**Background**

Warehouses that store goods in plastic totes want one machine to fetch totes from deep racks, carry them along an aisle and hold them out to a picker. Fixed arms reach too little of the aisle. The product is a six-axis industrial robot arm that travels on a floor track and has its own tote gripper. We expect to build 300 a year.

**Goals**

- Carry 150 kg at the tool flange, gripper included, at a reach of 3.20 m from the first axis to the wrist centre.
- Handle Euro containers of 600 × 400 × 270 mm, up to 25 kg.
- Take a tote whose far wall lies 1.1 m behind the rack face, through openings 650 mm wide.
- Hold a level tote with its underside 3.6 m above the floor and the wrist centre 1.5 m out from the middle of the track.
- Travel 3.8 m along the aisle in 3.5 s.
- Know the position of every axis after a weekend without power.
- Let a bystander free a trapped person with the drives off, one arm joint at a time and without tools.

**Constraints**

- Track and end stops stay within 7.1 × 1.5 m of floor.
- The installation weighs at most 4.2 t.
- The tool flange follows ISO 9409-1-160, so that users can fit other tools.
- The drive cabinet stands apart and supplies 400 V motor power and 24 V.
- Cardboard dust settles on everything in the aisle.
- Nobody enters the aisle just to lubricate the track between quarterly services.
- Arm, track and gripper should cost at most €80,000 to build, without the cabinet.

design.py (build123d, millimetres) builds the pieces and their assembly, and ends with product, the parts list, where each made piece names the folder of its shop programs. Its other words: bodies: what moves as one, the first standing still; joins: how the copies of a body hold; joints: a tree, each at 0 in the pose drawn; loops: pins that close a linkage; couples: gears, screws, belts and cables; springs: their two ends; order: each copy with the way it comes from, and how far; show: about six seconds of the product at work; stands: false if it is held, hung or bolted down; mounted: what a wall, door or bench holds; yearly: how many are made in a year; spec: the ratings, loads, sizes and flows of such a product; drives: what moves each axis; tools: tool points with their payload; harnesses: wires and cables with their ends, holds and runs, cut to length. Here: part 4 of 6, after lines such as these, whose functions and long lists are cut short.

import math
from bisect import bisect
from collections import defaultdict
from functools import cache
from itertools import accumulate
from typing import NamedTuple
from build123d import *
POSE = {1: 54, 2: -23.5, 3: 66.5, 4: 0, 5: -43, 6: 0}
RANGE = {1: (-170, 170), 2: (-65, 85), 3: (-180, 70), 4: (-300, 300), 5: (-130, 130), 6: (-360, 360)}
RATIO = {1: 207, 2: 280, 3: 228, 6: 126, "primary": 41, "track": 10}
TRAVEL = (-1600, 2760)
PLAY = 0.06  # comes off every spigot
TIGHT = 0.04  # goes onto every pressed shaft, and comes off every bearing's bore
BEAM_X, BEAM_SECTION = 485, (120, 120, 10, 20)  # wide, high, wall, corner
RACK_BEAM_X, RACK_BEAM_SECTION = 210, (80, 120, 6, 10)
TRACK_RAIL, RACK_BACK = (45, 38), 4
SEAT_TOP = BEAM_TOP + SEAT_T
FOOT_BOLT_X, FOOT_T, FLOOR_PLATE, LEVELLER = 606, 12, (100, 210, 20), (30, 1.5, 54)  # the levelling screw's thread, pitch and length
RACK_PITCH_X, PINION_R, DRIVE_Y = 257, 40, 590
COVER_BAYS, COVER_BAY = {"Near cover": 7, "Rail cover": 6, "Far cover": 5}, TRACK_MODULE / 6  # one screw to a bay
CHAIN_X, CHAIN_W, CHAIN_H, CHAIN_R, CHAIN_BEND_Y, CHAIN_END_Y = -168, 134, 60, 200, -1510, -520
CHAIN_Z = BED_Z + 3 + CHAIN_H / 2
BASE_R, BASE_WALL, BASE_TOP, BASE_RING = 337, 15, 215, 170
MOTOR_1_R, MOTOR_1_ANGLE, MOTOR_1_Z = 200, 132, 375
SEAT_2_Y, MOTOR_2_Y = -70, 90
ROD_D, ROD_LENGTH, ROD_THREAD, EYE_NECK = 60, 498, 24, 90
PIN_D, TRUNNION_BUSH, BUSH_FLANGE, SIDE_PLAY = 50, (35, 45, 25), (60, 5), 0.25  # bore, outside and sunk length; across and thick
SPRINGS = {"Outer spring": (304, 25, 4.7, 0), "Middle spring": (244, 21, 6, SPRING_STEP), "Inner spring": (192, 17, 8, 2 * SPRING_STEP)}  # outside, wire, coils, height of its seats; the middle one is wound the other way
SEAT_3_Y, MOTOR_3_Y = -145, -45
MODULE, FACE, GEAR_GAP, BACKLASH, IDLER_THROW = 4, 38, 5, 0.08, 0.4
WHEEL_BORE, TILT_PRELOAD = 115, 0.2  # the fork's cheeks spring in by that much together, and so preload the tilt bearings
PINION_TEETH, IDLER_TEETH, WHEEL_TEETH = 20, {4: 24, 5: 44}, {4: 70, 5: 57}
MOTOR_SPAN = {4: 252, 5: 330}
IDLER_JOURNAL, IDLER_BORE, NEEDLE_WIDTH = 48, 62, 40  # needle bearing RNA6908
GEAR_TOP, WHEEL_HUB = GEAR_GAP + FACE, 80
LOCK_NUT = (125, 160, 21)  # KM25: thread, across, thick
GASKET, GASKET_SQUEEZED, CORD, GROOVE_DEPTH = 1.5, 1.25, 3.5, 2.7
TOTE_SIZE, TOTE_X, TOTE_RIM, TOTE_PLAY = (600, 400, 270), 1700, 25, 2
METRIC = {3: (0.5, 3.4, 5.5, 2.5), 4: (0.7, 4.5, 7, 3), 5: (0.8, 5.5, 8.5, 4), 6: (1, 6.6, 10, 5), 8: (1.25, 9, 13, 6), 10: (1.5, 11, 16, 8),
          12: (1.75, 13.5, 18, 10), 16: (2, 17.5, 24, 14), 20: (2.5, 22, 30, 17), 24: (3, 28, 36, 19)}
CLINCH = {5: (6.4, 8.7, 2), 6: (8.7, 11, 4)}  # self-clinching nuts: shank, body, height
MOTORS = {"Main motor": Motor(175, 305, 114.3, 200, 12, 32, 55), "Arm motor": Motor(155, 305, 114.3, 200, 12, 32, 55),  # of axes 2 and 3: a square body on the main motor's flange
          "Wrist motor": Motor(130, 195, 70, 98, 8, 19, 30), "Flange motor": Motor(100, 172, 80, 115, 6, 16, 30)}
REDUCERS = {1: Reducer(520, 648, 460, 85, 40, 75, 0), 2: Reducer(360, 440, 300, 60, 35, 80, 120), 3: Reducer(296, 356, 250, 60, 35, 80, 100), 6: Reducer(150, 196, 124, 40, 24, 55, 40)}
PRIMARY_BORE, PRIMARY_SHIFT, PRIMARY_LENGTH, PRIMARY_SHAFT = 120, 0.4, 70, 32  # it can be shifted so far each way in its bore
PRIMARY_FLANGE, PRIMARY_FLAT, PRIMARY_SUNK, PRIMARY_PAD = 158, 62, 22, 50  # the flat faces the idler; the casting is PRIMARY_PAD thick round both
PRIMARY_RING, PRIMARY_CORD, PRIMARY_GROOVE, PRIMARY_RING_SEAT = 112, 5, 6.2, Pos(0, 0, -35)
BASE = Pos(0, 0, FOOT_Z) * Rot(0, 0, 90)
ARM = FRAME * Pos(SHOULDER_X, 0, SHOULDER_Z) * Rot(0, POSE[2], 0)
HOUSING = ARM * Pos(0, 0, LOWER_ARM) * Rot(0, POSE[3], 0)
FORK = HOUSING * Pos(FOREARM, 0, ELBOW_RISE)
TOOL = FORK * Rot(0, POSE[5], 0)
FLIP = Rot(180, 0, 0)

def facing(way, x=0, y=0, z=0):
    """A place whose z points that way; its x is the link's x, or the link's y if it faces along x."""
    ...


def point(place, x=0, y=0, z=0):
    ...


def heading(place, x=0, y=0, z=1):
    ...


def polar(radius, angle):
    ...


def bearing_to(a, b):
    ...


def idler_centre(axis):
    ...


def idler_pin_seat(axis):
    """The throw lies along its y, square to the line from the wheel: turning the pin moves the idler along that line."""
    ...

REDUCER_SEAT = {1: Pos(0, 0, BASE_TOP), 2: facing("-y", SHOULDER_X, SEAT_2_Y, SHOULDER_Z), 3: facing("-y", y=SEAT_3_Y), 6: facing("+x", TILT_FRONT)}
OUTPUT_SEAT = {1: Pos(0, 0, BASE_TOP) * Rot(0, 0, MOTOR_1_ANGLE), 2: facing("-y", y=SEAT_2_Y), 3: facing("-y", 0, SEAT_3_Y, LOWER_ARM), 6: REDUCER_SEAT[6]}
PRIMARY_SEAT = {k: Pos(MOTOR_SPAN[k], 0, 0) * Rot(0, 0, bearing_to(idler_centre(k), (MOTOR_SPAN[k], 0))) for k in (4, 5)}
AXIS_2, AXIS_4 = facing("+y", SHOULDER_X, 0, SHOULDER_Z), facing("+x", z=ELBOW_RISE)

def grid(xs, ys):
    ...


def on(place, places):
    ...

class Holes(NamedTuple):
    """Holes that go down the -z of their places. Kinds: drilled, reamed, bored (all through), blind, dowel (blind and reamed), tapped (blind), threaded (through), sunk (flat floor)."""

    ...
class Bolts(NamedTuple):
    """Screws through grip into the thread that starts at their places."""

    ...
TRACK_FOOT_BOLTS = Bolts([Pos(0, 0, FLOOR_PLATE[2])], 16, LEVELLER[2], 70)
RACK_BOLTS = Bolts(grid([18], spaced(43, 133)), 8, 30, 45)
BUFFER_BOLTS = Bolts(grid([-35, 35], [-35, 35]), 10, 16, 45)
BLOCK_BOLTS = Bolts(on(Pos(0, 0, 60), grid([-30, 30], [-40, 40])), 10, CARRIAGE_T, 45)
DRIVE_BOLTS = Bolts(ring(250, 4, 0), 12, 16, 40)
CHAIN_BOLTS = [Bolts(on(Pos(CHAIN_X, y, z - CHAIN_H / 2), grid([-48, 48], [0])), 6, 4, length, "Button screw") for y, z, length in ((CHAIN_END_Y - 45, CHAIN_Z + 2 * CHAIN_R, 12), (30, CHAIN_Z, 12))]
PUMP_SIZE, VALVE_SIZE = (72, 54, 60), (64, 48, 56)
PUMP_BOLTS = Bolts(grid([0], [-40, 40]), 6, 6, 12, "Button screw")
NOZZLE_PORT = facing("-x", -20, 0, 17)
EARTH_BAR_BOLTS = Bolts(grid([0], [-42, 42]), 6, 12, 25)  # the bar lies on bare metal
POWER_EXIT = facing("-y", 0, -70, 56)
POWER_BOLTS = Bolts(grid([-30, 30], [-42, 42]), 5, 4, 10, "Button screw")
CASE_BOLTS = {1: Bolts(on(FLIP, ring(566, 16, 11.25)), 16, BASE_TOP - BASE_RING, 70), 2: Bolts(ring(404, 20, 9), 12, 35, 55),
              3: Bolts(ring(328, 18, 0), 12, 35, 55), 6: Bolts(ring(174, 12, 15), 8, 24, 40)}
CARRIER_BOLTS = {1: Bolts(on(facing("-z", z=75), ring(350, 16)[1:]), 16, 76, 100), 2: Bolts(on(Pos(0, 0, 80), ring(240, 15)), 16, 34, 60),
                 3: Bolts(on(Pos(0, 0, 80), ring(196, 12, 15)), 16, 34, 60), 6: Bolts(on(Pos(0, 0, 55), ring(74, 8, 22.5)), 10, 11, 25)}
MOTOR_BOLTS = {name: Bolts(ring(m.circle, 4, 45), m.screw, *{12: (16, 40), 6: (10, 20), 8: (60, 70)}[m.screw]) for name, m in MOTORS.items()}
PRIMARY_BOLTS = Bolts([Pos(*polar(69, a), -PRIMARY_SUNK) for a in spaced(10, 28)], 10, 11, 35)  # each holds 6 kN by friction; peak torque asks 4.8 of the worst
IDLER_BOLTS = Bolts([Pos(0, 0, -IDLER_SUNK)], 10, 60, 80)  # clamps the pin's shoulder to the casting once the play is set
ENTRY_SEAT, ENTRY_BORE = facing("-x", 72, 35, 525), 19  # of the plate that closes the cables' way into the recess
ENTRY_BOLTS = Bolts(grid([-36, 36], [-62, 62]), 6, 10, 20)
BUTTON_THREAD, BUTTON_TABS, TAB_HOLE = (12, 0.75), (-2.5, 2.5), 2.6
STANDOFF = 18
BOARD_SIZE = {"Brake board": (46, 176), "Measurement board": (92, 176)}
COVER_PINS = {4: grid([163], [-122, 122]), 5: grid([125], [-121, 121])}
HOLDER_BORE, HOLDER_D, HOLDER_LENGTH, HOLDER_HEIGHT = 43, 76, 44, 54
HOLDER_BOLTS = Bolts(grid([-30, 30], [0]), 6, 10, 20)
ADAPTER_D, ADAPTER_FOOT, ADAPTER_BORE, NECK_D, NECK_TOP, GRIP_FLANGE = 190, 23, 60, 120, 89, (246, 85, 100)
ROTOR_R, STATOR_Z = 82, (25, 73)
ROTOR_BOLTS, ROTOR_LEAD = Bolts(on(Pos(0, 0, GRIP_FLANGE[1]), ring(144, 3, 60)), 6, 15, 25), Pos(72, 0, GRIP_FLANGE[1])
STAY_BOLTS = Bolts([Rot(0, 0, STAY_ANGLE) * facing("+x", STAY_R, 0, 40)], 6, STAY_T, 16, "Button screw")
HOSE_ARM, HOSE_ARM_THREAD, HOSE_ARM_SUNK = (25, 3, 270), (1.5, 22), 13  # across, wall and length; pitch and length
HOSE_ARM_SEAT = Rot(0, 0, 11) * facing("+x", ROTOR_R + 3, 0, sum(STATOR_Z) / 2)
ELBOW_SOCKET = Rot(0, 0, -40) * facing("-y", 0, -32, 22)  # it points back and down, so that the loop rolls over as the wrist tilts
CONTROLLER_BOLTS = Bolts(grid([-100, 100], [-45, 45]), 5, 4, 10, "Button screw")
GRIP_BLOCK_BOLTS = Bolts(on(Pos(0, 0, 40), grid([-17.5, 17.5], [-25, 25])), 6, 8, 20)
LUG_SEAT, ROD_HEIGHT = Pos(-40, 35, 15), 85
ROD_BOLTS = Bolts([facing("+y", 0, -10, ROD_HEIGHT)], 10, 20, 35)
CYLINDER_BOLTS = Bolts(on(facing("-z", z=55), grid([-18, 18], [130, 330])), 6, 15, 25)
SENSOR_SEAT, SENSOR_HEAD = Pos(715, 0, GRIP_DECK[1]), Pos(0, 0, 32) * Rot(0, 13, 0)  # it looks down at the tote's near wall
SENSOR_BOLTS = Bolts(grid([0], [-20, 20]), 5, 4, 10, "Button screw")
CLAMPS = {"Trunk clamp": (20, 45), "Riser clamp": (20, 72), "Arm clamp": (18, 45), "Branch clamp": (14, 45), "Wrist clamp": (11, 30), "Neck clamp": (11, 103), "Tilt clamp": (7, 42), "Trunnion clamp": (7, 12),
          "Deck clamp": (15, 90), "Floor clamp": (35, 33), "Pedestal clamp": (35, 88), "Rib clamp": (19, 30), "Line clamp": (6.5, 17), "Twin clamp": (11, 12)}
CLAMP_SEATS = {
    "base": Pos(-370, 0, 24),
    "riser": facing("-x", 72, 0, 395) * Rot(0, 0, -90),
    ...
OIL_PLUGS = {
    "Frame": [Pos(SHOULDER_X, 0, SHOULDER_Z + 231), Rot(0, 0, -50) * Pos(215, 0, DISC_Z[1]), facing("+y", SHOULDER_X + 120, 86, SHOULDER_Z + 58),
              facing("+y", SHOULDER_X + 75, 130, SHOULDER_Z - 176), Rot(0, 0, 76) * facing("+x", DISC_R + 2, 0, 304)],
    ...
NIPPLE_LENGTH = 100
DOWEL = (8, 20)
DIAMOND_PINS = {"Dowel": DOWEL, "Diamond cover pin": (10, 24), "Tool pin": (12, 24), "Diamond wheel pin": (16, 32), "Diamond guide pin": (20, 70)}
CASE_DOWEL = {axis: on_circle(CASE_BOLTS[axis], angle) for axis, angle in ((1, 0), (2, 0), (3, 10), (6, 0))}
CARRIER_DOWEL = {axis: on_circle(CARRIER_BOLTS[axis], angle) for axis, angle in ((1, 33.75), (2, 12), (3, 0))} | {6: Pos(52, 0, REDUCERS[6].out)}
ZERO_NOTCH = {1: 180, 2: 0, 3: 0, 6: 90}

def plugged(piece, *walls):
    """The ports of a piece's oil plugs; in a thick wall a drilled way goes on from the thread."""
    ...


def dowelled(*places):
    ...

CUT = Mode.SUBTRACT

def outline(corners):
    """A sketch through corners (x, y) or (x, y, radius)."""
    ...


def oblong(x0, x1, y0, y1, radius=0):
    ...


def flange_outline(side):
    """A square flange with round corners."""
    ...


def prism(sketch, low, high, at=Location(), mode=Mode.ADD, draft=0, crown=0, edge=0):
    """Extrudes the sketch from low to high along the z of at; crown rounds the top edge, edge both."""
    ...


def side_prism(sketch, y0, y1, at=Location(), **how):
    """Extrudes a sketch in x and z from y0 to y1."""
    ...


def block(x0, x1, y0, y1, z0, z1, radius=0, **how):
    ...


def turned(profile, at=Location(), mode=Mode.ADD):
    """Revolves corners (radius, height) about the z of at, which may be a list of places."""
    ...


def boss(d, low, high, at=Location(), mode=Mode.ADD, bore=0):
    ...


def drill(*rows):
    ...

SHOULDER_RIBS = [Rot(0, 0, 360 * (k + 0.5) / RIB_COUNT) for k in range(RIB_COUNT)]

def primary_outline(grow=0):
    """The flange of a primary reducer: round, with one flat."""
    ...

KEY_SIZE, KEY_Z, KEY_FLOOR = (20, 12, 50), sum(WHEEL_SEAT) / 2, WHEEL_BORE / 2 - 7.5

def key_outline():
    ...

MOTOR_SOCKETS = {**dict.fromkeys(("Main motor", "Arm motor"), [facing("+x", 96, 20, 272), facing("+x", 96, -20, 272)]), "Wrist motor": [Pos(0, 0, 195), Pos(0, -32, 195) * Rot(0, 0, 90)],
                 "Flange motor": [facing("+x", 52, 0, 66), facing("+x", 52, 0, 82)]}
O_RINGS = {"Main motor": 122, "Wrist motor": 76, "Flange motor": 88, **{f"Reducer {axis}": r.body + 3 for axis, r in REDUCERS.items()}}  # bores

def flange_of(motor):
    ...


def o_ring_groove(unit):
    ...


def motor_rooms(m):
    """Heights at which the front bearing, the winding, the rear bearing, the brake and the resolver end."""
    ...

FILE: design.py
def make_motor_stator(name):
    m = MOTORS[name]
    front, winding, *_ = motor_rooms(m)
    room, bore = round(m.side * 0.43), round(m.side * 0.25) + 0.8
    with BuildPart() as part:
        boss(2 * room, front + 16, winding - 16, bore=2 * bore)
        turned([(bore + 2, front + 2, 5), (room - 3, front + 2, 5), (room - 3, winding - 2, 5), (bore + 2, winding - 2, 5)])
    return part.part


def shaft_key(d, low, high, grow=0, mode=Mode.ADD):
    block(0, d / 2 + 3 + grow, -round(d * 0.3) / 2, round(d * 0.3) / 2, low, high, mode=mode)


def make_motor_rotor(name):
    m = MOTORS[name]
    front, winding, rear, _, end = motor_rooms(m)
    with BuildPart() as part:
        boss(m.shaft, -m.stub, 0)
        shaft_key(m.shaft, 3 - m.stub, -8)
        boss(m.shaft + 6, -5, end - 2)
        boss(m.shaft + 14, front + 0.1, winding - 0.1)
        boss(2 * round(m.side * 0.25), front + 16, winding - 16)  # magnets
        boss(round(m.side * 0.7), rear + 0.3, rear + 5)  # brake disc
    return part.part


def make_motor_brake(name):
    m = MOTORS[name]
    _, _, rear, brake, _ = motor_rooms(m)
    with BuildPart() as part:
        boss(2 * round(m.side * 0.43), rear + 5.3, brake, bore=m.shaft + 12)
    return part.part


def make_motor_resolver(name):
    m = MOTORS[name]
    *_, brake, end = motor_rooms(m)
    with BuildPart() as part:
        boss(m.shaft + 36, brake, end - 2, bore=m.shaft + 7)
    return part.part


# ---------------------------------------------------------------- bought: reducers, with the case's seat on z = 0 (the primary's is PRIMARY_SUNK below) and the output toward +z (the track's toward -z)

INPUTS = {1: ("Main motor", 150), 2: ("Arm motor", 205), 3: ("Arm motor", 145), 6: ("Flange motor", 70), "primary": ("Wrist motor", 44), "track": ("Main motor", 95)}  # motor, reach from its flange


def make_reducer_case(axis):
    r = REDUCERS[axis]
    bore, body, wall = r.carrier / 2 + 0.05, (r.body - PLAY) / 2, 14 * (axis == 6)
    rim, top = r.flange / 2, r.out - 10
    shoulder = [(rim, 3), (rim - 34, r.thick + 2, 80), (body, top - 3)] if axis == 1 else [(rim, r.thick - 2), (rim - 2, r.thick), (body, r.thick)]
    with BuildPart() as part:
        turned([(bore, -r.back), (body - 1, -r.back), (body, 1 - r.back), (body, 0), (rim, 0), *shoulder, (body, top), (bore, top),
                (bore, 20.05), (bore + 6, 20.05), (bore + 6, -10.05), (bore, -10.05)])
        if axis == 1:
            prism(outline([(body + 8, 2), (rim - 1, 2), (rim - 1, 18, 8), (rim - 34, r.thick + 8, 40), (body + 8, top - 10)]), -7, 7, [turn * facing("-y") for turn in SHOULDER_RIBS])
        o_ring_groove(f"Reducer {axis}")
        block(body - 1.5, body + 1, -1, 1, r.thick + 4, r.out, at=Rot(0, 0, ZERO_NOTCH[axis]), mode=CUT)
        for port in OIL_PLUGS.get(f"Reducer {axis} case", []):
            boss(23, 0, 5, port, CUT)
        if wall:
            boss(r.carrier + 2, -r.back, wall - r.back, bore=MOTORS["Flange motor"].pilot)
        drill(*BOUGHT_HOLES[f"Reducer {axis} case"])
    return part.part


def make_reducer_carrier(axis):
    r, sleeve = REDUCERS[axis], MOTORS[INPUTS[axis][0]].shaft + 15
    with BuildPart() as part:
        boss(r.carrier - PLAY, 15 * (axis == 6) - r.back, r.out)
        boss(r.carrier + 10, -10, 20)  # the cycloidal discs, between the main bearings
        if axis == 1:
            boss(140, -r.back, r.out, mode=CUT)
            boss(sleeve, 5, r.out, Pos(MOTOR_1_R, 0), CUT)
            boss(12, -100, 0, (OUTPUT_SEAT[1].inverse() * OIL_PLUGS["Frame"][1]), CUT)  # oil port, under the frame's plug
        else:
            boss(r.spigot - PLAY, r.out, r.out + 6)
            boss(sleeve, -r.back, r.out - 20, mode=CUT)
        drill(*BOUGHT_HOLES[f"Reducer {axis} carrier"])
    return part.part


def make_input_gear(key):
    name, reach = INPUTS[key]
    m = MOTORS[name]
    with BuildPart() as part:
        boss(m.shaft + 14, -reach, -5)
        boss(m.shaft - 0.02, -m.stub - 1, 0, mode=CUT)
        shaft_key(m.shaft, -m.stub - 1, 0, 0.3, CUT)
    return part.part


def make_primary_case():
    with BuildPart() as part:
        prism(primary_outline(), -PRIMARY_SUNK, -1)
        boss(PRIMARY_BORE - 2 * PRIMARY_SHIFT, -PRIMARY_LENGTH, -PRIMARY_SUNK)
        turned([(0, -71), (35, -71), (35, -60.05), (42, -60.05), (42, -15.95), (35.05, -15.95), (35.05, 1), (0, 1)], mode=CUT)
        boss(PRIMARY_BORE, -PRIMARY_GROOVE / 2, PRIMARY_GROOVE / 2, PRIMARY_RING_SEAT, CUT, PRIMARY_RING)
        through = MOTOR_BOLTS["Wrist motor"].at(Pos(0, 0, -PRIMARY_LENGTH))
        drill(PRIMARY_BOLTS.clear(), PRIMARY_BOLTS.sunk(PRIMARY_SUNK), through.clear(), through.sunk(PRIMARY_LENGTH))
    return part.part


def make_primary_output():
    with BuildPart() as part:
        turned([(17, -60), (41, -60), (41, -16), (35, -16), (35, 0), (22, 0), (22, GEAR_GAP), (0, GEAR_GAP), (0, -24), (17, -24)])
        boss(PRIMARY_SHAFT + TIGHT, GEAR_GAP, GEAR_TOP)
        shaft_key(PRIMARY_SHAFT, GEAR_GAP + 2, GEAR_TOP - 2)
    return part.part


def make_track_gearbox_case():
    with BuildPart() as part:
        boss(276, 0, 16)
        boss(130 - PLAY, -20, 0)
        boss(160, 16, 130)
        prism(flange_outline(175), 126, 150)
        turned([(0, -21), (30.05, -21), (30.05, 19.95), (66, 19.95), (66, 80.05), (57.15, 80.05), (57.15, 151), (0, 151)], mode=CUT)
        drill(DRIVE_BOLTS.clear(), *BOUGHT_HOLES["Track gearbox case"])
    return part.part


def make_track_gearbox_output():
    with BuildPart() as part:
        turned([(0, -88), (20.02, -88), (20.02, -49), (30, -49), (30, 20), (65, 20), (65, 80), (23.5, 80), (23.5, 50), (0, 50)])
        shaft_key(40, -86, -52)
    return part.part


def make_track_pinion():
    with BuildPart() as part:
        boss(2 * PINION_R - 1, -88, -49, bore=40)
        shaft_key(40, -90, -40, 0.3, CUT)
    return part.part


def make_rack():
    with BuildPart() as part:
        block(RACK_BACK, RACK_PITCH_X - RACK_BEAM_X, -2900, 2900, 0, 39)
        drill(RACK_BOLTS.clear(), RACK_BOLTS.sunk(39))
    return part.part


# ---------------------------------------------------------------- bought: guides, bearings and seals


def rail_outline(wide, high, grow=0):
    x, waist = wide / 2 + grow, wide * 0.36 + grow
    right = [(x, 0), (x, high * 0.3), (waist, high * 0.45), (waist, high * 0.6 - grow), (x, high * 0.75 - grow), (x, high + grow)]
    return outline(right + [(-u, v) for u, v in right[::-1]])


def make_rail(wide, high, length, bolts):
    with BuildPart() as part:
        side_prism(rail_outline(wide, high), -length / 2, length / 2)
        drill(bolts.clear(), bolts.sunk(high))
    return part.part


def make_rail_block(wide, high, size, bolts):
    across, length, low, top = size
    with BuildPart() as part:
        block(-across / 2, across / 2, -length / 2, length / 2, low, top, 3)
        side_prism(rail_outline(wide, high, 0.03), -length, length, mode=CUT)
        drill(bolts.threaded(top - high - 4))
    return part.part


def make_race(size, outer):
    """One ring of a ball or roller bearing; the inner one carries the balls or rollers."""
    bore, outside, wide = size
    middle, rise = (bore + outside) / 4 + 0.04 * outer, (outside - bore) / 16
    edge = outside / 2 if outer else bore / 2
    with BuildPart() as part:
        turned([(edge, 0), (middle, 0), (middle, wide * 0.15), (middle + rise, wide * 0.25), (middle + rise, wide * 0.75), (middle, wide * 0.85), (middle, wide), (edge, wide)])
    return part.part


def make_taper_race(size, outer):
    """The cup of a taper roller bearing, or its cone with the rollers; the cone goes in from +z."""
    bore, outside, wide = size
    edge = outside / 2 if outer else bore / 2
    small, large = (bore / 2 + share * (outside - bore) / 2 + 0.04 * outer for share in (0.55, 0.85))
    with BuildPart() as part:
        turned([(edge, 0), (small, 0), (large, wide), (edge, wide)])
    return part.part


def make_diamond_pin(d, length):
    """The round half is pressed in. The other bears on two lands and is relieved along x, the way to the pilot or the round pin that centres the joint"""
    with BuildPart() as part:
        prism(outline([(0.4 * d, 0), (0, 0.7 * d), (-0.4 * d, 0), (0, -0.7 * d)]), length / 2 + 1, length)
        boss(d - PLAY, 0, length, mode=Mode.INTERSECT)
        boss(0.65 * d, length / 2, length / 2 + 1)  # grinding relief
        boss(d, 0, length / 2)
    return part.part


def make_bush(bore, outside, wide):
    with BuildPart() as part:
        boss(outside, 0, wide, bore=bore)
    return part.part


def make_trunnion_bush():
    bore, outside, sunk = TRUNNION_BUSH
    with BuildPart() as part:
        boss(outside + TIGHT, -sunk, 0, bore=bore)
        boss(BUSH_FLANGE[0], 0, BUSH_FLANGE[1], bore=bore)
    return part.part


def make_lip_seal(bore, outside, wide):
    r, o = bore / 2, outside / 2
    with BuildPart() as part:
        turned([(r + 1, 0), (o, 0), (o, wide), (o - 1.5, wide), (o - 1.5, 2), (r + 2.5, 2), (r + 2, wide - 1), (r, wide - 1), (r, wide - 2.5)])
    return part.part


def make_o_ring(bore, cord=CORD):
    with BuildPart() as part:
        Torus((bore + cord) / 2, cord / 2)
    return part.part


def make_lock_nut():
    bore, outside, thick = LOCK_NUT[0] / 2, LOCK_NUT[1] / 2, LOCK_NUT[2]
    with BuildPart() as part:
        turned([(bore, 0), (outside - 8, 0), (outside, 5), (outside, thick), (bore, thick)])
        for turn in (0, 90, 180, 270):
            block(outside - 6, outside + 1, -7, 7, 0, thick, at=Rot(0, 0, turn), mode=CUT)
    return part.part


def make_key():
    with BuildPart() as part:
        prism(key_outline(), 0, KEY_SIZE[1])
    return part.part


# ---------------------------------------------------------------- bought: fasteners and fittings


def hexagon(flats):
    return outline([polar(flats / math.sqrt(3), 60 * k) for k in range(6)])


@cache
def make_screw(head, d, length):
    _, _, across, key = METRIC[d]
    with BuildPart() as part:
        boss(d, -length, 0)
        if head == "Bolt":
            prism(hexagon(across), 0, 15)
        elif head == "Screw":
            boss(across, 0, d)
            prism(hexagon(key), d * 0.45, d, mode=CUT)
        else:
            r, high = {3: 2.85, 5: 4.75, 6: 5.25, 8: 7}[d], d * 0.55
            turned([(0, 0), (r, 0), (r, high * 0.15), (r * 0.85, high * 0.5), (r * 0.5, high), (0, high)])
            prism(hexagon(d * 0.64), high * 0.4, high, mode=CUT)
    return part.part


def make_clinch_nut(d):
    shank, body, high = CLINCH[d]
    with BuildPart() as part:
        boss(shank, -0.9, 0, bore=d)
        boss(body, 0, high, bore=d)
    return part.part


def make_box_nut():
    with BuildPart() as part:
        prism(hexagon(13), 0, 6.8)
        boss(11.5, 6.8, 9.2)
        boss(8, 0, 9.2, mode=CUT)
    return part.part


def make_oil_nozzle():
    with BuildPart() as part:
        boss(10, -10, 0)
        prism(hexagon(14), 0, 24)
        boss(12, -20, 0, NOZZLE_PORT)
        boss(4, -10, 18, mode=CUT)
        boss(4, -20, 0, NOZZLE_PORT, CUT)
    return part.part


def make_buffer(d, height, thread, length):
    with BuildPart() as part:
        turned([(0, -length), (thread / 2, -length), (thread / 2, 0), (d / 2, 0), (d * 0.45, height, d / 10), (0, height)])
    return part.part


def make_slip_ring_rotor():
    with BuildPart() as part:  # its rings and bearings are drawn as one rib
        boss(2 * ROTOR_R, ADAPTER_FOOT + 1, GRIP_FLANGE[1], bore=NECK_D + 0.1)
        boss(2 * ROTOR_R + 4, STATOR_Z[0] + 5, STATOR_Z[1] - 5, bore=2 * ROTOR_R - 2)
        drill(*BOUGHT_HOLES["Slip ring rotor"])
    return part.part


def make_slip_ring_stator():
    with BuildPart() as part:
        turned([(ROTOR_R + 0.05, STATOR_Z[0]), *((ADAPTER_D / 2, z, 2) for z in STATOR_Z), (ROTOR_R + 0.05, STATOR_Z[1])])
        boss(36, 2, HOSE_ARM_SUNK, HOSE_ARM_SEAT)
        boss(20, -12, 0, STAY_BOLTS.places)
        boss(2 * ROTOR_R + 4.1, STATOR_Z[0] + 4.95, STATOR_Z[1] - 4.95, mode=CUT)
        drill(*BOUGHT_HOLES["Slip ring stator"])
    return part.part


def make_shock_absorber():
    with BuildPart() as part:  # its rod stands out, and is drawn in one with it
        turned([(0, -150), (27, -150, 3), (27, -140), (10, -140), (10, -38), (32, -38), (32, 172, 4), (0, 172)])
        block(-45, 45, -45, 45, 0, BUFFER_BOLTS.grip, 6)
        drill(BUFFER_BOLTS.clear())
    return part.part


def make_levelling_screw():
    d, _, length = LEVELLER
    with BuildPart() as part:
        boss(d, 0, length - 10)
        prism(hexagon(d), length - 10, length)
        boss(METRIC[TRACK_FOOT_BOLTS.d][1], 0, length, mode=CUT)
    return part.part


def make_plug(d, across):
    with BuildPart() as part:
        turned([(0, -10), (d / 2, -10), (d / 2, 0), (across / 2, 0), (across / 2, 3), (0, 3)])
        prism(hexagon(8), -4, 3, mode=CUT)
    return part.part


def make_taper_plug():
    with BuildPart() as part:  # its thread tapers 1:16, and is drawn plain
        boss(16, -10, 0)
        prism(hexagon(8), -5, 0, mode=CUT)
    return part.part


def make_drain_nipple():
    with BuildPart() as part:
        turned([(5, -12), (8, -12), (8, 0), (11, 0), (11, NIPPLE_LENGTH), (5, NIPPLE_LENGTH)])
        prism(hexagon(24), NIPPLE_LENGTH - 6, NIPPLE_LENGTH)
        boss(16, NIPPLE_LENGTH - 14, NIPPLE_LENGTH, mode=CUT)
    return part.part


def make_eye_bolt():
    with BuildPart() as part:
        turned([(0, -30), (10, -30), (10, 0), (20, 0), (17, 11), (0, 11)])
        add(Solid.make_torus(28, 8, Plane((0, 0, 37), z_dir=(1, 0, 0))))
    return part.part


def make_earth_bar():
    with BuildPart() as part:
        block(-6, 6, -50, 50, 0, EARTH_BAR_BOLTS.grip)
        drill(EARTH_BAR_BOLTS.clear())
    return part.part


def make_entry_plate():
    with BuildPart() as part:
        block(-48, 48, -76, 76, 0, ENTRY_BOLTS.grip, 12)
        boss(ENTRY_BORE, 0, ENTRY_BOLTS.grip, mode=CUT)
        drill(ENTRY_BOLTS.clear())
    return part.part


def make_standoff():
    with BuildPart() as part:
        prism(hexagon(5.5), -STANDOFF, 0)
        boss(3, -STANDOFF, 0, mode=CUT)
    return part.part


def make_brake_button():
    with BuildPart() as part:  # its cap is drawn in one with it
        turned([(0, -18), (5, -18), (5, -12), (6, -12), (6, 0), (7, 0), (7, 0.7), (6.2, 1.5), (4.5, 1.5), (4.5, 4, 0.5), (0, 4)])
        block(-0.25, 0.25, -1.1, 1.1, -23, -18, at=grid(BUTTON_TABS, [0]))
    return part.part


def make_button_nut():
    with BuildPart() as part:
        prism(hexagon(14), 0, 3)
        boss(BUTTON_THREAD[0], 0, 3, mode=CUT)
    return part.part


def make_clamp(name):
    bore, height = CLAMPS[name]
    with BuildPart() as part:
        boss(8, -10, 0)
        prism(hexagon(13), 0, height - bore / 2 - 1)
        boss(bore + 12, -8 - bore / 6, 8 + bore / 6, facing("+x", z=height), bore=bore)
    return part.part


def make_hose_holder():
    ring, half = facing("+x", z=HOLDER_HEIGHT), HOLDER_LENGTH / 2
    with BuildPart() as part:
        turned([(0, 0), (39, 0), (39, HOLDER_BOLTS.grip, 2), (20, HOLDER_BOLTS.grip, 2), (18, 30), (0, 30)])
        turned([(HOLDER_BORE / 2, -half, 7), (HOLDER_D / 2, -half, 5), (HOLDER_D / 2, half, 5), (HOLDER_BORE / 2, half, 7)], ring)
        boss(14, 6 - half, half - 6, ring * Pos(-HOLDER_D / 2, 0))  # hinge
        block(HOLDER_D / 2 - 6, HOLDER_D / 2 + 10, -12, 12, 8 - half, half - 8, 3, at=ring)  # latch
        drill(HOLDER_BOLTS.clear())
    return part.part


def make_gland(thread, bore, length):
    with BuildPart() as part:
        boss(thread, -length, 0)
        prism(hexagon(thread * 1.25), 0, 8)
        turned([(0, 8), (thread * 0.6, 8), (thread * 0.6, 16 + thread / 3, 3), (0, 16 + thread / 3)])
        boss(bore, 4, 60, mode=CUT)
        boss(min(bore, thread - 10), -length, 4, mode=CUT)
    return part.part


def make_gland_nut(thread):
    with BuildPart() as part:
        prism(hexagon(thread * 1.2), -6, 0)
        boss(thread, -6, 0, mode=CUT)
    return part.part


def make_hose_elbow():
    with BuildPart() as part:  # its lid is drawn in one with it
        block(-29, 29, -35, 29, -56, 0, 12, at=ELBOW_SOCKET, edge=5)
        turned([(0, -6), (28, -6), (28, 26, 3), (0, 26)], ELBOW_SOCKET)
        block(-22, 22, -22, 22, -50, -4, 5, at=ELBOW_SOCKET, mode=CUT)
        turned([(0, -4), (20, -4), (20, 6), (22, 6), (22, 26), (0, 26)], ELBOW_SOCKET, CUT)
        boss(HOSE_ARM[0], -HOSE_ARM_SUNK, 0, mode=CUT)
    return part.part


def make_signal_socket():
    with BuildPart() as part:
        boss(20, -14, 0)
        prism(hexagon(27), 0, 5)
        boss(23, 5, 16)
    return part.part


def make_power_socket():
    with BuildPart() as part:
        block(-37, 37, -56, 56, 0, 4, 5)
        block(-23, 23, -39, 39, -14, 24, 3)
        drill(POWER_BOLTS.clear())
    return part.part


def make_power_plug():
    with BuildPart() as part:
        block(-27, 27, -45, 45, 8, 84, 6, crown=5)
        boss(38, -28, 0, POWER_EXIT)
        boss(8, -33, 33, [facing("+x", 0, y, 16) for y in (-22, 22)])  # latch pins
        block(-23, 23, -39, 39, 0, 24, 3, mode=CUT)
    return part.part


def make_signal_plug():
    with BuildPart() as part:
        turned([(11.5, 7), (13, 7), (14, 8), (14, 30), (12, 32), (12, 55), (9, 64), (0, 64), (0, 16), (11.5, 16)])
    return part.part


def make_battery():
    with BuildPart() as part:
        block(-12, 12, -50, 50, 0, 12, 3)
        block(-12, 12, -34, 34, 12, 42, 6)
        drill(*BOUGHT_HOLES["Battery"])
    return part.part


def make_controller():
    with BuildPart() as part:
        block(-110, 110, -60, 60, 0, 4, 4)
        block(-88, 88, -60, 60, 4, 100, 6)
        drill(CONTROLLER_BOLTS.clear())
    return part.part


def make_sensor():
    with BuildPart() as part:
        block(-14, 14, -27, 27, 0, 4, 3)
        block(-10, 6, -13, 13, 4, 22)
        block(-14, 14, -11, 11, -22, 16, 2, at=SENSOR_HEAD)
        boss(16, 14, 17, SENSOR_HEAD * facing("+x"))
        drill(SENSOR_BOLTS.clear())
    return part.part


def service_body(size, cap_x, cap_d, cap_high):
    """A block on a back plate, with a round cap on top."""
    wide, high, deep = size
    with BuildPart() as part:
        block(-16, 16, -48, 48, 0, PUMP_BOLTS.grip, 6)
        block(-wide / 2, wide / 2, -high / 2, high / 2, 0, deep, 4, crown=3)
        turned([(0, 0), (cap_d / 2 - 3, 0), (cap_d / 2 - 3, 4), (cap_d / 2, 4), (cap_d / 2, cap_high, 5), (0, cap_high)], facing("+y", cap_x, high / 2, deep / 2 + 3))
        drill(PUMP_BOLTS.clear())
    return part.part


def make_lubricator():
    return service_body(PUMP_SIZE, -30, 46, 44)  # the cap is its cartridge


def make_metering_valve():
    return service_body(VALVE_SIZE, 20, 26, 18)  # the cap covers its stroke indicator


def make_cylinder_body():
    with BuildPart() as part:
        side_prism(oblong(-30, 30, ROD_HEIGHT - 30, ROD_HEIGHT + 30, 5), -400, -75)
        boss(20.1, 75, 330, facing("-y", z=ROD_HEIGHT), CUT)
        drill(*BOUGHT_HOLES["Prong cylinder"])
    return part.part


def make_cylinder_rod():
    with BuildPart() as part:
        boss(20, 10, 278, facing("-y", z=ROD_HEIGHT))
        drill(*BOUGHT_HOLES["Prong cylinder rod"])
    return part.part


def make_energy_chain(lying):
    """The run that lies in the tray, or the bend and the carried run; y = 0 is the middle of the bend. The links are drawn as bands"""
    low, high, half = 75 - CHAIN_BEND_Y, CHAIN_END_Y - CHAIN_BEND_Y, CHAIN_H / 2
    outer, inner = CHAIN_R + half, CHAIN_R - half
    band = outline([(low, -outer), (low, -inner), (-inner, -inner, inner - 1), (-inner, inner, inner - 1), (high, inner), (high, outer), (-outer, outer, outer - 1), (-outer, -outer, outer - 1)])
    links = [Pos(0, y, -CHAIN_R) for y in range(20, low - 90, 90)] + [Pos(0, y, CHAIN_R) for y in range(20, high - 80, 90)] + [Rot(a, 0, 0) * Pos(0, 0, CHAIN_R) for a in range(20, 180, 28)]
    with BuildPart() as part:
        for x in (-CHAIN_W / 2, CHAIN_W / 2 - 10):
            prism(band, x, x + 10, facing("+x"))
        with Locations(*[link * Pos(0, 0, z) for link in links for z in (4 - half, half - 4)]):
            Box(CHAIN_W - 10, 40, 5)
        for y, z in ((low - 45, -outer), (high - 45, inner)):
            block(5 - CHAIN_W / 2, CHAIN_W / 2 - 5, y - 20, y + 20, z, z + 4)
        block(5 - CHAIN_W / 2, CHAIN_W / 2 - 5, -5, 5, -23, -17.5, at=CHAIN.inverse() * CHAIN_TIE)  # strain relief
        drill(*(b.clear().at(CHAIN.inverse()) for b in CHAIN_BOLTS))
        split(bisect_by=Plane.XY.offset(-inner), keep=Keep.BOTTOM if lying else Keep.TOP)
    return part.part


def make_tote():
    x, y, high = TOTE_SIZE[0] / 2, TOTE_SIZE[1] / 2, TOTE_SIZE[2]
    with BuildPart() as part:
        block(22 - x, x - 22, 22 - y, y - 22, -high, 0, 14)
        block(-x, x, -y, y, -TOTE_RIM, 0, 16)
        for z in (-85, 15 - high):
            block(14 - x, x - 14, 14 - y, y - 14, z - 5, z, 16)
        for rib in (-250, -215, 215, 250):
            block(rib - 3, rib + 3, 14 - y, y - 14, 15 - high, -TOTE_RIM)
        block(25 - x, x - 25, 25 - y, y - 25, -8, 0, 12, mode=CUT)  # the lid lies sunk in the rim
    return part.part


CHAIN = Pos(CHAIN_X, CHAIN_BEND_Y, CHAIN_Z + CHAIN_R)
CHAIN_TIE = Pos(CHAIN_X, CHAIN_END_Y - 5, CHAIN_Z + 2 * CHAIN_R)
BATTERY_BOLTS = Bolts(on(FLIP, grid([0], [-42, 42])), 5, 3, 10, "Button screw")

BOUGHT_HOLES = {
    "Reducer 1 case": [CASE_BOLTS[1].tapped(), dowelled(CASE_DOWEL[1] * FLIP), *plugged("Reducer 1 case", 30)],
    "Reducer 1 carrier": [CARRIER_BOLTS[1].clear(), CARRIER_BOLTS[1].sunk(160), dowelled(CARRIER_DOWEL[1])],
    **{f"Reducer {k} case": [CASE_BOLTS[k].clear(), dowelled(CASE_DOWEL[k] * FLIP)] for k in (2, 3)},
    **{f"Reducer {k} carrier": [CARRIER_BOLTS[k].tapped(), dowelled(CARRIER_DOWEL[k])] for k in (2, 3, 6)},
    "Reducer 6 case": [CASE_BOLTS[6].clear(), MOTOR_BOLTS["Flange motor"].threaded(14).at(facing("-z", z=-REDUCERS[6].back)), dowelled(CASE_DOWEL[6] * FLIP), *plugged("Reducer 6 case", 30, 30)],
    "Wrist motor housing": [MOTOR_BOLTS["Wrist motor"].tapped().at(FLIP)],
    "Track gearbox case": [MOTOR_BOLTS["Main motor"].threaded(24).at(Pos(0, 0, 150))],
    "Track block": [BLOCK_BOLTS.threaded(18)],
    "Gripper block": [GRIP_BLOCK_BOLTS.threaded(14)],
    "Prong cylinder": [CYLINDER_BOLTS.tapped()],
    "Prong cylinder rod": [ROD_BOLTS.tapped()],
    "Slip ring rotor": [ROTOR_BOLTS.tapped()],
    "Slip ring stator": [STAY_BOLTS.threaded(14), Holes([HOSE_ARM_SEAT * Pos(0, 0, HOSE_ARM_SUNK)], HOSE_ARM[0], HOSE_ARM_SUNK, "threaded", HOSE_ARM_THREAD[0])],
    "Battery": [BATTERY_BOLTS.threaded(12)],
    "Standoff": [Holes([Location()], 3, STANDOFF, "threaded")],
}

# ---------------------------------------------------------------- the list of pieces

WHITE, GREY, BLACK = "#dddcd0 paint", "#c9cccb paint", "black plastic"
IRON, CAST_ALLOY, STEEL, SHEET, ALLOY = "ductile iron", "aluminium A356", "mild steel S235", "steel DC01", "aluminium 6061-T6"  # the A356 castings are heat-treated to T6
MADE = [
    (IRON, WHITE, ["Base", "Frame", "Lower arm", "Balancer housing", "Arm housing", "Forearm shaft", "Tilt housing"]),
    (CAST_ALLOY, WHITE, ["Rear cover", "Extender", "Wrist fork", "Gear cover", "Cable cover"]),
    (STEEL, GREY, ["Sleeper", "Track beam", "Rack beam", "Rail seat", "Rack seat", "Splice plate", "Track foot", "Floor plate", "Track end", "Cover strap", "Chain tray", "Chain bracket", "Box bracket"]),
    (STEEL, WHITE, ["Carriage plate", "Pedestal foot", "Pedestal tube", "Pedestal rib", "Pedestal top", "Pedestal boss", "Balancer end"]),
    (SHEET, "#e4e6e6 paint", [*COVER_BAYS, "Deck sheet"]),
    (SHEET, WHITE, ["Recess cover", "Tilt cover", "Box body", "Box rear", "Box front", "Box lid"]),
    (SHEET, "zinc steel", ["Bottom cover", "Connector panel", "Connector floor", "Connector hood", "Blank plate", "Socket plate"]),
    ("steel C45", "blackened steel", ["Stop pin", "Eye spacer", "Piston", "Rod guide", "Hollow trunnion", "Tool disc"]),
    ("alloy steel 42CrMo4", WHITE, ["Trunnion pin", "Eye pin", "Rod eye"]),
    ("alloy steel 42CrMo4", "chrome", ["Pull rod"]),
    ("case-hardening steel 16MnCr5", "steel", ["Pinion", "Idler 4", "Idler 5", "Wheel 4", "Wheel 5", "Idler pin"]),
    ("spring steel", "blackened steel", list(SPRINGS)),
    (ALLOY, WHITE, ["Balancer cap", "Gripper back", "Gripper deck", "Rail guard", "Prong"]),
    (ALLOY, "#303030 paint", ["Button well"]),
    (ALLOY, "aluminium", ["Tool adapter", "Gripper cheek", "Saddle", "Drive lug", "Tote stop", "Tote catch"]),
    ("aluminium 5052-H32", WHITE, ["Gripper hood", "Corner plate"]),
    ("stainless steel 304", "stainless steel", ["Ledge"]),
    ("rubber NBR", "black rubber", ["Rear gasket", "Gear gasket", "Cable gasket", "Recess gasket"]),
    ("acetal (POM)", BLACK, ["Window cover"]),
    ("FR4", "green plastic", list(BOARD_SIZE)),
    (STEEL, WHITE, ["Service bracket", "Hose bracket", "Stator strap", "Hose arm"]),
    (ALLOY, "aluminium", ["Gripper flange"]),
]
PIECES = {name: {"folder": name.lower().replace(" ", "_"), "material": material, "finish": finish} for material, finish, names in MADE for name in names}


def thread(d, pitch, start, end, male=True):
    return {"male": male, "d": d, "pitch": pitch, "from": [0, 0, start], "to": [0, 0, end]}


def bought(piece, name, grams, finish="steel", material="steel", threads=(), **more):
    tapped = [{"male": False, "d": h.d, "pitch": h.pitch, "from": point(p), "to": point(p, z=-h.depth)} for h in BOUGHT_HOLES.get(piece, []) if h.kind in ("tapped", "threaded") for p in h.places]
    PIECES[piece] = {"bought": name, "grams": grams, "finish": finish, "material": material, **({"threads": [*threads, *tapped]} if threads or tapped else {}), **more}


PIECES["Pull rod"]["threads"] = [thread(ROD_THREAD, 2, ROD_LENGTH + 28, ROD_LENGTH + 3)]
PIECES["Hose arm"]["threads"] = [thread(HOSE_ARM[0], HOSE_ARM_THREAD[0], end, abs(end - HOSE_ARM_THREAD[1])) for end in (0, HOSE_ARM[2])]
PIECES["Rod eye"]["threads"] = [{"male": False, "d": ROD_THREAD, "pitch": 2, "from": [4 - EYE_NECK, 0, 0], "to": [32 - EYE_NECK, 0, 0]}]
# The windings suit the axes' top speeds, which ask 3970 rpm of an arm motor, 4070 of a wrist motor and 3990 of the flange motor
for motor, rating, kg in (("Main motor", "5 kW, 28 Nm and 18 A at standstill, 70 Nm peak", 27), ("Arm motor", "5 kW, 28 Nm and 18 A at standstill, 70 Nm peak", 27),
                          ("Wrist motor", "2.5 kW, 12 Nm and 8 A at standstill, 30 Nm peak", 12), ("Flange motor", "1.5 kW, 5.5 Nm and 4 A at standstill, 15 Nm peak", 6.5)):
    for member, share, finish in (("housing", 260, WHITE), ("stator", 380, "copper"), ("rotor", 230, "steel"), ("brake", 115, "blackened steel"), ("resolver", 15, "brass")):
        bought(f"{motor} {member}", f"AC servo motor 400 V, {rating}, 4200 rpm, 94 V per 1000 rpm, frame {MOTORS[motor].side}, with 24 V brake, resolver and shaft seal", kg * share, finish, "aluminium" if member == "housing" else "steel")
for axis, rating, case_kg, carrier_kg in ((1, "hollow, 5000 Nm", 65, 85), (2, "7000 Nm", 42, 58), (3, "5000 Nm", 24, 32), (6, "600 Nm", 4, 4.7)):
    unit = f"cycloidal reducer {RATIO[axis]}:1, {rating}, with main bearings, seals and input gear"
    bought(f"Reducer {axis} case", unit, case_kg * 1000, WHITE)
    bought(f"Reducer {axis} carrier", unit, carrier_kg * 1000)
    bought(f"Reducer {axis} input", unit, 250 if axis == 6 else 1500)
for member, small, large in (("case", 2400, 12000), ("output", 1900, 7000), ("input", 180, 700)):
    bought(f"Primary {member}", f"cycloidal reducer {RATIO['primary']}:1, 420 Nm, keyed output shaft", small, WHITE if member == "case" else "steel")
    bought(f"Track gearbox {member}", f"planetary gearbox {RATIO['track']}:1, 650 Nm, keyed output shaft", large, "dark grey paint" if member == "case" else "steel")
for piece, unit, grams in (("Front bearing", "taper roller bearing 32032, 160 x 240 x 51", 7800), ("Rear bearing", "taper roller bearing 32026, 130 x 200 x 45", 5000),
                           ("Tilt bearing", "deep groove ball bearing 6020 C3, 100 x 150 x 24, C 64 kN, C0 54 kN", 1250),
                           ("Sealed tilt bearing", "deep groove ball bearing 6020-2RS C3, greased for life, 100 x 150 x 24, C 64 kN, C0 54 kN", 1290),
                           ("Eye bearing", "sealed spherical roller bearing BS2-2308-2RS, greased for life, 40 x 90 x 38", 1100)):
    bought(f"{piece} inner", unit, grams * 0.6)
    bought(f"{piece} outer", unit, grams * 0.4)
for piece, size, grams in (("Front seal", "190 x 240 x 15", 330), ("Rear seal", "110 x 130 x 12", 70), ("Tilt seal", "100 x 120 x 7", 40), ("Rod seal", "60 x 70 x 7", 12)):
    bought(piece, f"lip seal {size}, NBR", grams, "black rubber", "rubber NBR")
for piece, (bore, height) in CLAMPS.items():
    bought(piece, f"hinged cable clamp {bore} on a stud M8, {height} high", 20 + 2 * bore + height, "zinc steel", threads=[thread(8, 1.25, 0, -10)])
bought("Rack", "rack and pinion set, module 4, 20 teeth, 5800 long", 62000, "blackened steel")
bought("Track pinion", "rack and pinion set, module 4, 20 teeth, 5800 long", 1200)
bought("Track rail", "profile rail 45 with two carriages, 5960 long", 62000)
bought("Track block", "profile rail 45 with two carriages, 5960 long", 3600)
bought("Gripper rail", "profile rail 25 with two long carriages, 760 long", 2400)
bought("Gripper block", "profile rail 25 with two long carriages, 760 long", 690)
bought("Prong cylinder", "electric linear actuator 24 V 60 W, 150 stroke, 800 N, self-locking, with position sensor", 2300, "aluminium", "aluminium")
bought("Prong cylinder rod", "electric linear actuator 24 V 60 W, 150 stroke, 800 N, self-locking, with position sensor", 500)
bought("Needle bearing", "machined-ring needle bearing RNA6908, two rows, 48 x 62 x 40, C 67 kN, C0 125 kN", 260)  # an idler asks 21 kN at rated torque and 48 at peak
bought("Rod bush", "self-lubricating bronze bush with graphite plugs, 60 x 70 x 60", 530, "bronze", "bronze")
bought("Trunnion bush", "self-lubricating flanged bronze bush with graphite plugs, 35 x 45 x 30", 190, "bronze", "bronze")
bought("Bearing shim", f"laminated peel shim 100 x 114, supplied 2 thick and peeled to {TILT_PRELOAD} over its gap", 18)
bought("Lock nut", "self-locking shaft nut KM25, M125x2", 1190, threads=[thread(LOCK_NUT[0], 2, LOCK_NUT[2], 0, False)])
bought("Key", "parallel key DIN 6885 A 20 x 12 x 50", 90)
bought("Damper", "rubber buffer 40 x 25 with stud M8", 60, "black rubber", "rubber", [thread(8, 1.25, 0, -14)])
# The carriage brings 2.8 kJ at full speed, and its drive 1.5 kJ more over the stroke; two absorbers share that
bought("Track buffer", "hydraulic shock absorber M64, 100 stroke, 4500 J, with square flange", 4900, "blackened steel")
bought("Stop sleeve", "polyurethane buffer sleeve 44 x 60 x 40", 62, "black rubber", "rubber")
bought("Levelling screw", "hollow levelling screw M30x1.5 for an M16 screw", 200, "blackened steel", threads=[thread(*LEVELLER[:2], LEVELLER[2] - 10, 0)])
bought("Drain nipple", f"extension nipple M16x1.5, {NIPPLE_LENGTH} long, with sealing ring", 235, "zinc steel", threads=[thread(16, 1.5, 0, -12), thread(16, 1.5, NIPPLE_LENGTH, NIPPLE_LENGTH - 14, False)])
bought("Blanking plug", "blanking plug M20x1.5", 4, BLACK, "PA6", [thread(20, 1.5, 0, -10)])
bought("Earth bar", "earth terminal bar, 7 ways to 6 mm2", 100, "brass", "brass")
bought("Entry plate", "split cable entry plate with slit grommet and foam gasket, IP54", 150, BLACK, "PA6")
bought("Oil plug", "screw plug DIN 908 M16x1.5 with sealing ring", 22, "blackened steel", threads=[thread(16, 1.5, 0, -10)])
bought("Taper plug", "taper screw plug DIN 906 M16x1.5, coated with thread sealant", 12, "zinc steel", threads=[thread(16, 1.5, 0, -10)])
bought("Eye bolt", "lifting eye bolt DIN 580 M20", 450, "zinc steel", threads=[thread(20, 2.5, 0, -30)])  # 860 kg each on a slanted sling
bought("Standoff", f"hexagon standoff M3 x {STANDOFF}, tapped through", 3, "brass", "brass")
BRAKE_BUTTON = "panel push button 12 mm with seal and nut, IP65, momentary, silver contacts, 2 A at 36 V DC"
bought("Brake button", BRAKE_BUTTON, 7, "nickel", "brass", [thread(*BUTTON_THREAD, 0, -12)])
bought("Button nut", BRAKE_BUTTON, 1.5, "nickel", "brass", [thread(*BUTTON_THREAD, 3, 0, False)])
bought("Hose gland", "conduit gland M50x1.5", 70, BLACK, "PA6", [thread(50, 1.5, 0, -28)])
bought("Hose gland nut", "gland nut M50x1.5", 15, BLACK, "PA6", [thread(50, 1.5, 0, -6, False)])
bought("Hose holder", "hinged holder for corrugated conduit 42.5, with latch and round foot", 190, BLACK, "PA6")
bought("Hose elbow", "inspection elbow for corrugated conduit 42.5, with thread M25x1.5", 190, BLACK, "PA6", [thread(HOSE_ARM[0], HOSE_ARM_THREAD[0], -HOSE_ARM_SUNK, 0, False)])
bought("Hose arm nut", "conduit lock nut M25x1.5", 14, "zinc steel", threads=[thread(HOSE_ARM[0], HOSE_ARM_THREAD[0], 0, -6, False)])
bought("Cable gland", "cable gland M20x1.5", 12, BLACK, "PA6", [thread(20, 1.5, 0, -10)])
bought("Cable gland nut", "gland nut M20x1.5", 3, BLACK, "PA6", [thread(20, 1.5, 0, -6, False)])
PANEL_PINS = {"Signal": 17, "Tool": 8}
for kind, contacts in (("Signal", "to 1 mm2"), ("Tool", "four of them to 4 mm2")):
    bought(f"{kind} socket", f"M23 bulkhead feed-through, {PANEL_PINS[kind]} pins, {contacts}", 90, "nickel", "brass", [thread(20, 1.5, 0, -14), thread(23, 1, 16, 5)])
    bought(f"{kind} plug", f"M23 cable plug, {PANEL_PINS[kind]} pins, {contacts}", 110, "nickel", "brass", [thread(23, 1, 16, 7, False)])
POWER_CONNECTOR = "heavy-duty modular connector set, bulkhead housing and latching side-entry hood, 9 contacts of 40 A, 12 of 16 A and a leading earth contact, 690 V"
bought("Power socket", POWER_CONNECTOR, 320, "dark grey paint", "aluminium")
bought("Battery", "lithium backup battery pack 7.2 V with protection, in its holder", 90, BLACK, "ABS")
bought("Gripper controller", "two-axis actuator controller 24 V 6 A with fieldbus and sensor input", 1400, "dark grey plastic", "ABS")
bought("Tote sensor", "photoelectric distance sensor 24 V on a swivel foot, M12 plug", 90, "blue plastic", "ABS")
for member, grams in (("rotor", 1500), ("stator", 1100)):
    bought(f"Slip ring {member}", "through-bore slip ring, bore 120, on ball bearings, IP54, 4 ways of 10 A and 9 gold signal ways, with robot cable leads", grams, "aluminium", "aluminium")
bought("Lubricator", "battery-driven lubrication pump with two outlets and a 60 cm3 cartridge", 520, "#d6cca2 plastic", "PA6")
bought("Metering valve", "progressive metering valve with four outlets and stroke indicator", 430, "#d2bf9a paint", "aluminium")
bought("Line gland", "gland M30x1.5 with a seal for four 6 mm tubes", 25, "grey plastic", "PA6", [thread(30, 1.5, 0, -12)])
bought("Oil nozzle", "push-in elbow M10x1 for 6 mm hose", 20, "nickel", "brass", [thread(10, 1, 0, -10)])
for run in ("lower", "upper"):
    bought(f"Chain {run} run", "energy chain 114 x 45 inside, radius 200, 3200 long, with end brackets", 4000, BLACK, "PA6")
bought("Power plug", POWER_CONNECTOR, 480, "dark grey paint", "aluminium")
bought("Tote", "Euro container 600 x 400 x 270 with lid", 3500, "#7d827f plastic", "PP", prop=True)
for piece, (d, length) in DIAMOND_PINS.items():
    bought(piece, f"diamond locating pin {d} x {length}, hardened, with a press-fit shank", round(0.005 * d * d * length))
PIECES |= {f"{unit} O-ring": {"bought": f"ORING {bore}x{CORD}"} for unit, bore in O_RINGS.items()}
PIECES |= {piece: {"bought": name} for piece, name in (
    ("Washer M24", "ISO7089 M24"), ("Washer M12", "ISO7089 M12"), ("Guide pin", "ISO2338 20x70"), ("Cover pin", "ISO2338 10x24"), ("Wheel pin", "ISO2338 16x32"),
    ("Primary O-ring", f"ORING {PRIMARY_RING}x{PRIMARY_CORD}"), ("Clinch nut M5", "CLINCH M5"), ("Clinch nut M6", "CLINCH M6"), ("Box nut", "ISO7040 M8"))}

# ---------------------------------------------------------------- assembly: each copy's place, body and step

PLACES, BODIES = defaultdict(list), defaultdict(list)
ORDER, JOINS, JOINTS, COUPLES, DRIVES, HOLDS, MOTOR_COPIES, PANEL_COPIES, EARTH_SCREWS = [], [], [], [], [], {}, {}, {}, {}
UP, DOWN = Vector(0, 0, 1), Vector(0, 0, -1)


def copy_of(piece, body, place):
    PLACES[piece].append(place)
    BODIES[body].append(f"{piece}-{len(PLACES[piece])}")
    return BODIES[body][-1]


def fit(steps, piece, body, places, way=None, travel=300, join=None):
    """Puts copies of a piece in one step; they come down their own z unless a way is given."""
    places = places if isinstance(places, list) else [places]
    names = [copy_of(piece, body, p) for p in places]
    steps.append({"put": names, "from": way or heading(places[0]), "travel": travel})
    JOINS.extend([name, *join] for name in names if join)
    return names


def fit_clamp(steps, seat, piece, body, frame, travel=300, name=None):
    place = frame * CLAMP_SEATS[seat]
    HOLDS[name or seat] = {"by": fit(steps, piece, body, place, travel=travel)[0], "at": point(place, z=CLAMPS[piece][1]), "along": heading(place, 1, 0, 0)}


def fit_unit(steps, members, place, way=None, travel=300):
    """Puts the members (piece, body) of a bought unit."""
    names = [copy_of(piece, body, place) for piece, body in members]
    steps.append({"put": names, "from": way or heading(place), "travel": travel})
    return names


def fit_group(steps, name, inner, way, travel):
    steps += [{"group": name, "steps": inner}, {"put": ["@" + name], "from": way, "travel": travel}]


def screw(steps, bolts, body, *places, singly=False):
    """Drives the screws of a joint, singly where they stand round a body, and names the last one."""
    # Cap screws are class 12.9. All go in with thread locker, and with sealant where they pass into oil or a sealed room
    piece = f"{bolts.head} M{bolts.d}x{bolts.length}"
    standard = {"Screw": "ISO4762", "Button screw": "ISO7380", "Bolt": "ISO4017"}[bolts.head]
    PIECES[piece] = {"bought": f"{standard} M{bolts.d}x{bolts.length}", "finish": "zinc steel"}
    heads = [place * p for place in places or [Location()] for p in bolts.raised(bolts.grip)]
    for together in heads if singly else [heads]:
        fit(steps, piece, body, together, travel=bolts.length + 10)
    return BODIES[body][-1]


def clinch(steps, bolts, wall, sheet, body, *places):
    """Presses the nuts of a joint into the far side of its sheet."""
    seats = [place * p * facing("-z", z=-wall) for place in places or [Location()] for p in bolts.places]
    fit(steps, f"Clinch nut M{bolts.d}", body, seats, travel=8, join=(sheet, "press"))


def hinge(name, parent, child, place, limits=None):
    JOINTS.append({"name": name, "type": "hinge", "on": parent, "moves": child, "at": place.position, "axis": heading(place), **({"range": limits} if limits else {})})


def radial(place):
    return place * Rot(0, 0, bearing_to((0, 0), tuple(place.position)))


def fit_dowel(steps, body, place, holder):
    fit(steps, "Dowel", body, place * Pos(0, 0, -DOWEL[1] / 2), travel=30, join=(holder, "press"))


def fit_pins(steps, piece, body, seat, places, holder):
    """Presses in a round pin and its diamond mate."""
    first, second = places
    fit(steps, piece, body, seat * first, join=(holder, "press"))
    fit(steps, f"Diamond {piece.lower()}", body, seat * first * radial(first.inverse() * second), join=(holder, "press"))


def fit_plugs(steps, piece, body, frame):
    for port in OIL_PLUGS[piece]:
        fit(steps, "Oil plug" if "bought" in PIECES[piece] else "Taper plug", body, frame * port, travel=20)


def fit_o_ring(steps, unit, body, seat, side):
    """Lays the ring on the casting (side 1) or into the unit's groove (side -1)."""
    fit(steps, f"{unit} O-ring", body, seat * Pos(0, 0, GROOVE_DEPTH - CORD / 2), heading(seat) * side, 120)


def fit_motor(steps, key, label, body, seat, gear, wheel, drive, ratio):
    """Presses the reducer's input gear onto its motor, and puts both on the seat."""
    name, rotor, bench = INPUTS[key][0], f"rotor {label}", []
    members = fit_unit(bench, [(f"{name} {m}", rotor if m == "rotor" else body) for m in ("housing", "stator", "rotor", "brake", "resolver")], seat)
    MOTOR_COPIES[label] = members[0], on(seat, MOTOR_SOCKETS[name])
    fit_o_ring(bench, flange_of(name), body, seat, -1)
    pinion = fit(bench, gear, rotor, seat, -heading(seat), 100, (members[2], "press"))[0]
    fit_group(steps, f"motor {label}", bench, heading(seat), 420)
    hinge(rotor, body, rotor, seat)
    COUPLES.append({"follows": rotor, "drive": drive, "ratio": ratio, "between": [pinion, wheel], "unit": True})
    return members[1:3]


def driven(joint, motor, rated, peak, speed, brake=True):
    """Rated is at most the motor's torque times the ratio and 0.85 (0.82 with spur gears, 0.95 on the track), and at most what the reducer bears."""
    DRIVES.append({"joint": joint, "by": motor, "rated": rated, "peak": peak, "speed": speed, "brake": brake})


def meshed(phase, teeth, mate_teeth, direction):
    """The turn of a gear that lies in that direction from one turned by phase, so that tooth meets gap."""
    return direction + 180 + 180 / mate_teeth + (direction - phase) * teeth / mate_teeth


def fit_gear_train(steps, axis, body, casting, seat):
    """Primary reducer, motor, pinion and idler of axis 4 or 5."""
    centre, primary, pinion, idler = idler_centre(axis), seat * PRIMARY_SEAT[axis], f"pinion {axis}", f"idler {axis}"
    wheel_turn = bearing_to((0, 0), tuple(heading(seat.inverse() * PLACES[f"Wheel {axis}"][0], 1, 0, 0)))
    idler_turn = meshed(wheel_turn, WHEEL_TEETH[axis], IDLER_TEETH[axis], bearing_to((0, 0), centre))
    pinion_place = seat * Pos(MOTOR_SPAN[axis], 0) * Rot(0, 0, meshed(idler_turn, IDLER_TEETH[axis], PINION_TEETH, bearing_to(centre, (MOTOR_SPAN[axis], 0))))
    idler_place = seat * Pos(*centre) * Rot(0, 0, idler_turn)
    case, output = copy_of("Primary case", body, primary), copy_of("Primary output", pinion, pinion_place)
    ringed = [{"put": [case, output], "from": heading(seat), "travel": 150}]
    fit(ringed, "Primary O-ring", body, primary * PRIMARY_RING_SEAT, -heading(seat), 60)
    fit_group(steps, f"primary {axis}", ringed, heading(seat), 150)
    screw(steps, PRIMARY_BOLTS, body, primary)
    motor = fit_motor(steps, "primary", axis, body, primary * facing("-z", z=-PRIMARY_LENGTH), "Primary input", output, pinion, RATIO["primary"])
    screw(steps, MOTOR_BOLTS["Wrist motor"], body, primary * Pos(0, 0, -PRIMARY_LENGTH))
    small = fit(steps, "Pinion", pinion, pinion_place, join=(output, "press"))[0]
    fit(steps, "Idler pin", body, seat * idler_pin_seat(axis))
    fit_pins(steps, "Cover pin", body, seat * Pos(0, 0, -12), COVER_PINS[axis], casting)
    bench = []
    middle = fit(bench, f"Idler {axis}", idler, idler_place)[0]
    fit(bench, "Needle bearing", idler, idler_place * Pos(0, 0, (GEAR_TOP - NEEDLE_WIDTH) / 2), join=(middle, "press"))
    fit_group(steps, idler, bench, heading(seat), 150)
    screw(steps, IDLER_BOLTS, body, seat * idler_pin_seat(axis))  # with the play set, this and then the primary's screws are torqued; a key reaches all of them past the gears
    hinge(idler, body, idler, idler_place)
    hinge(pinion, body, pinion, pinion_place)
    COUPLES[-1:-1] = [{"follows": idler, "drive": f"axis {axis}", "ratio": WHEEL_TEETH[axis] / IDLER_TEETH[axis], "between": [middle, f"Wheel {axis}-1"]},
                      {"follows": pinion, "drive": idler, "ratio": -IDLER_TEETH[axis] / PINION_TEETH, "between": [small, middle]}]
    return motor


def fit_bearing(steps, piece, fixed, moving, place, way=None):
    """Presses a bearing into the fixed (copy, body); its inner ring grips the moving one."""
    outer, inner = fit_unit(steps, [(f"{piece} outer", fixed[1]), (f"{piece} inner", moving[1])], place, way, 150)
    JOINS.extend([[outer, fixed[0], "press"], [inner, moving[0], "press"]])


JOINTS.append({"name": "track", "type": "slide", "on": "track", "moves": "carriage", "at": [BEAM_X, 0, SEAT_TOP + 30], "axis": [0, 1, 0], "range": TRAVEL})
LINKS = ["carriage", "frame", "lower arm", "arm housing", "forearm", "tilt housing", "tool"]
AXES = [BASE * Pos(0, 0, BASE_TOP), ARM * facing("+y", y=SEAT_2_Y), HOUSING * facing("+y", y=SEAT_3_Y), HOUSING * AXIS_4, FORK * facing("+y"), TOOL * REDUCER_SEAT[6]]
for axis, place in enumerate(AXES, 1):
    hinge(f"axis {axis}", LINKS[axis - 1], LINKS[axis], place, [limit - POSE[axis] for limit in RANGE[axis]])
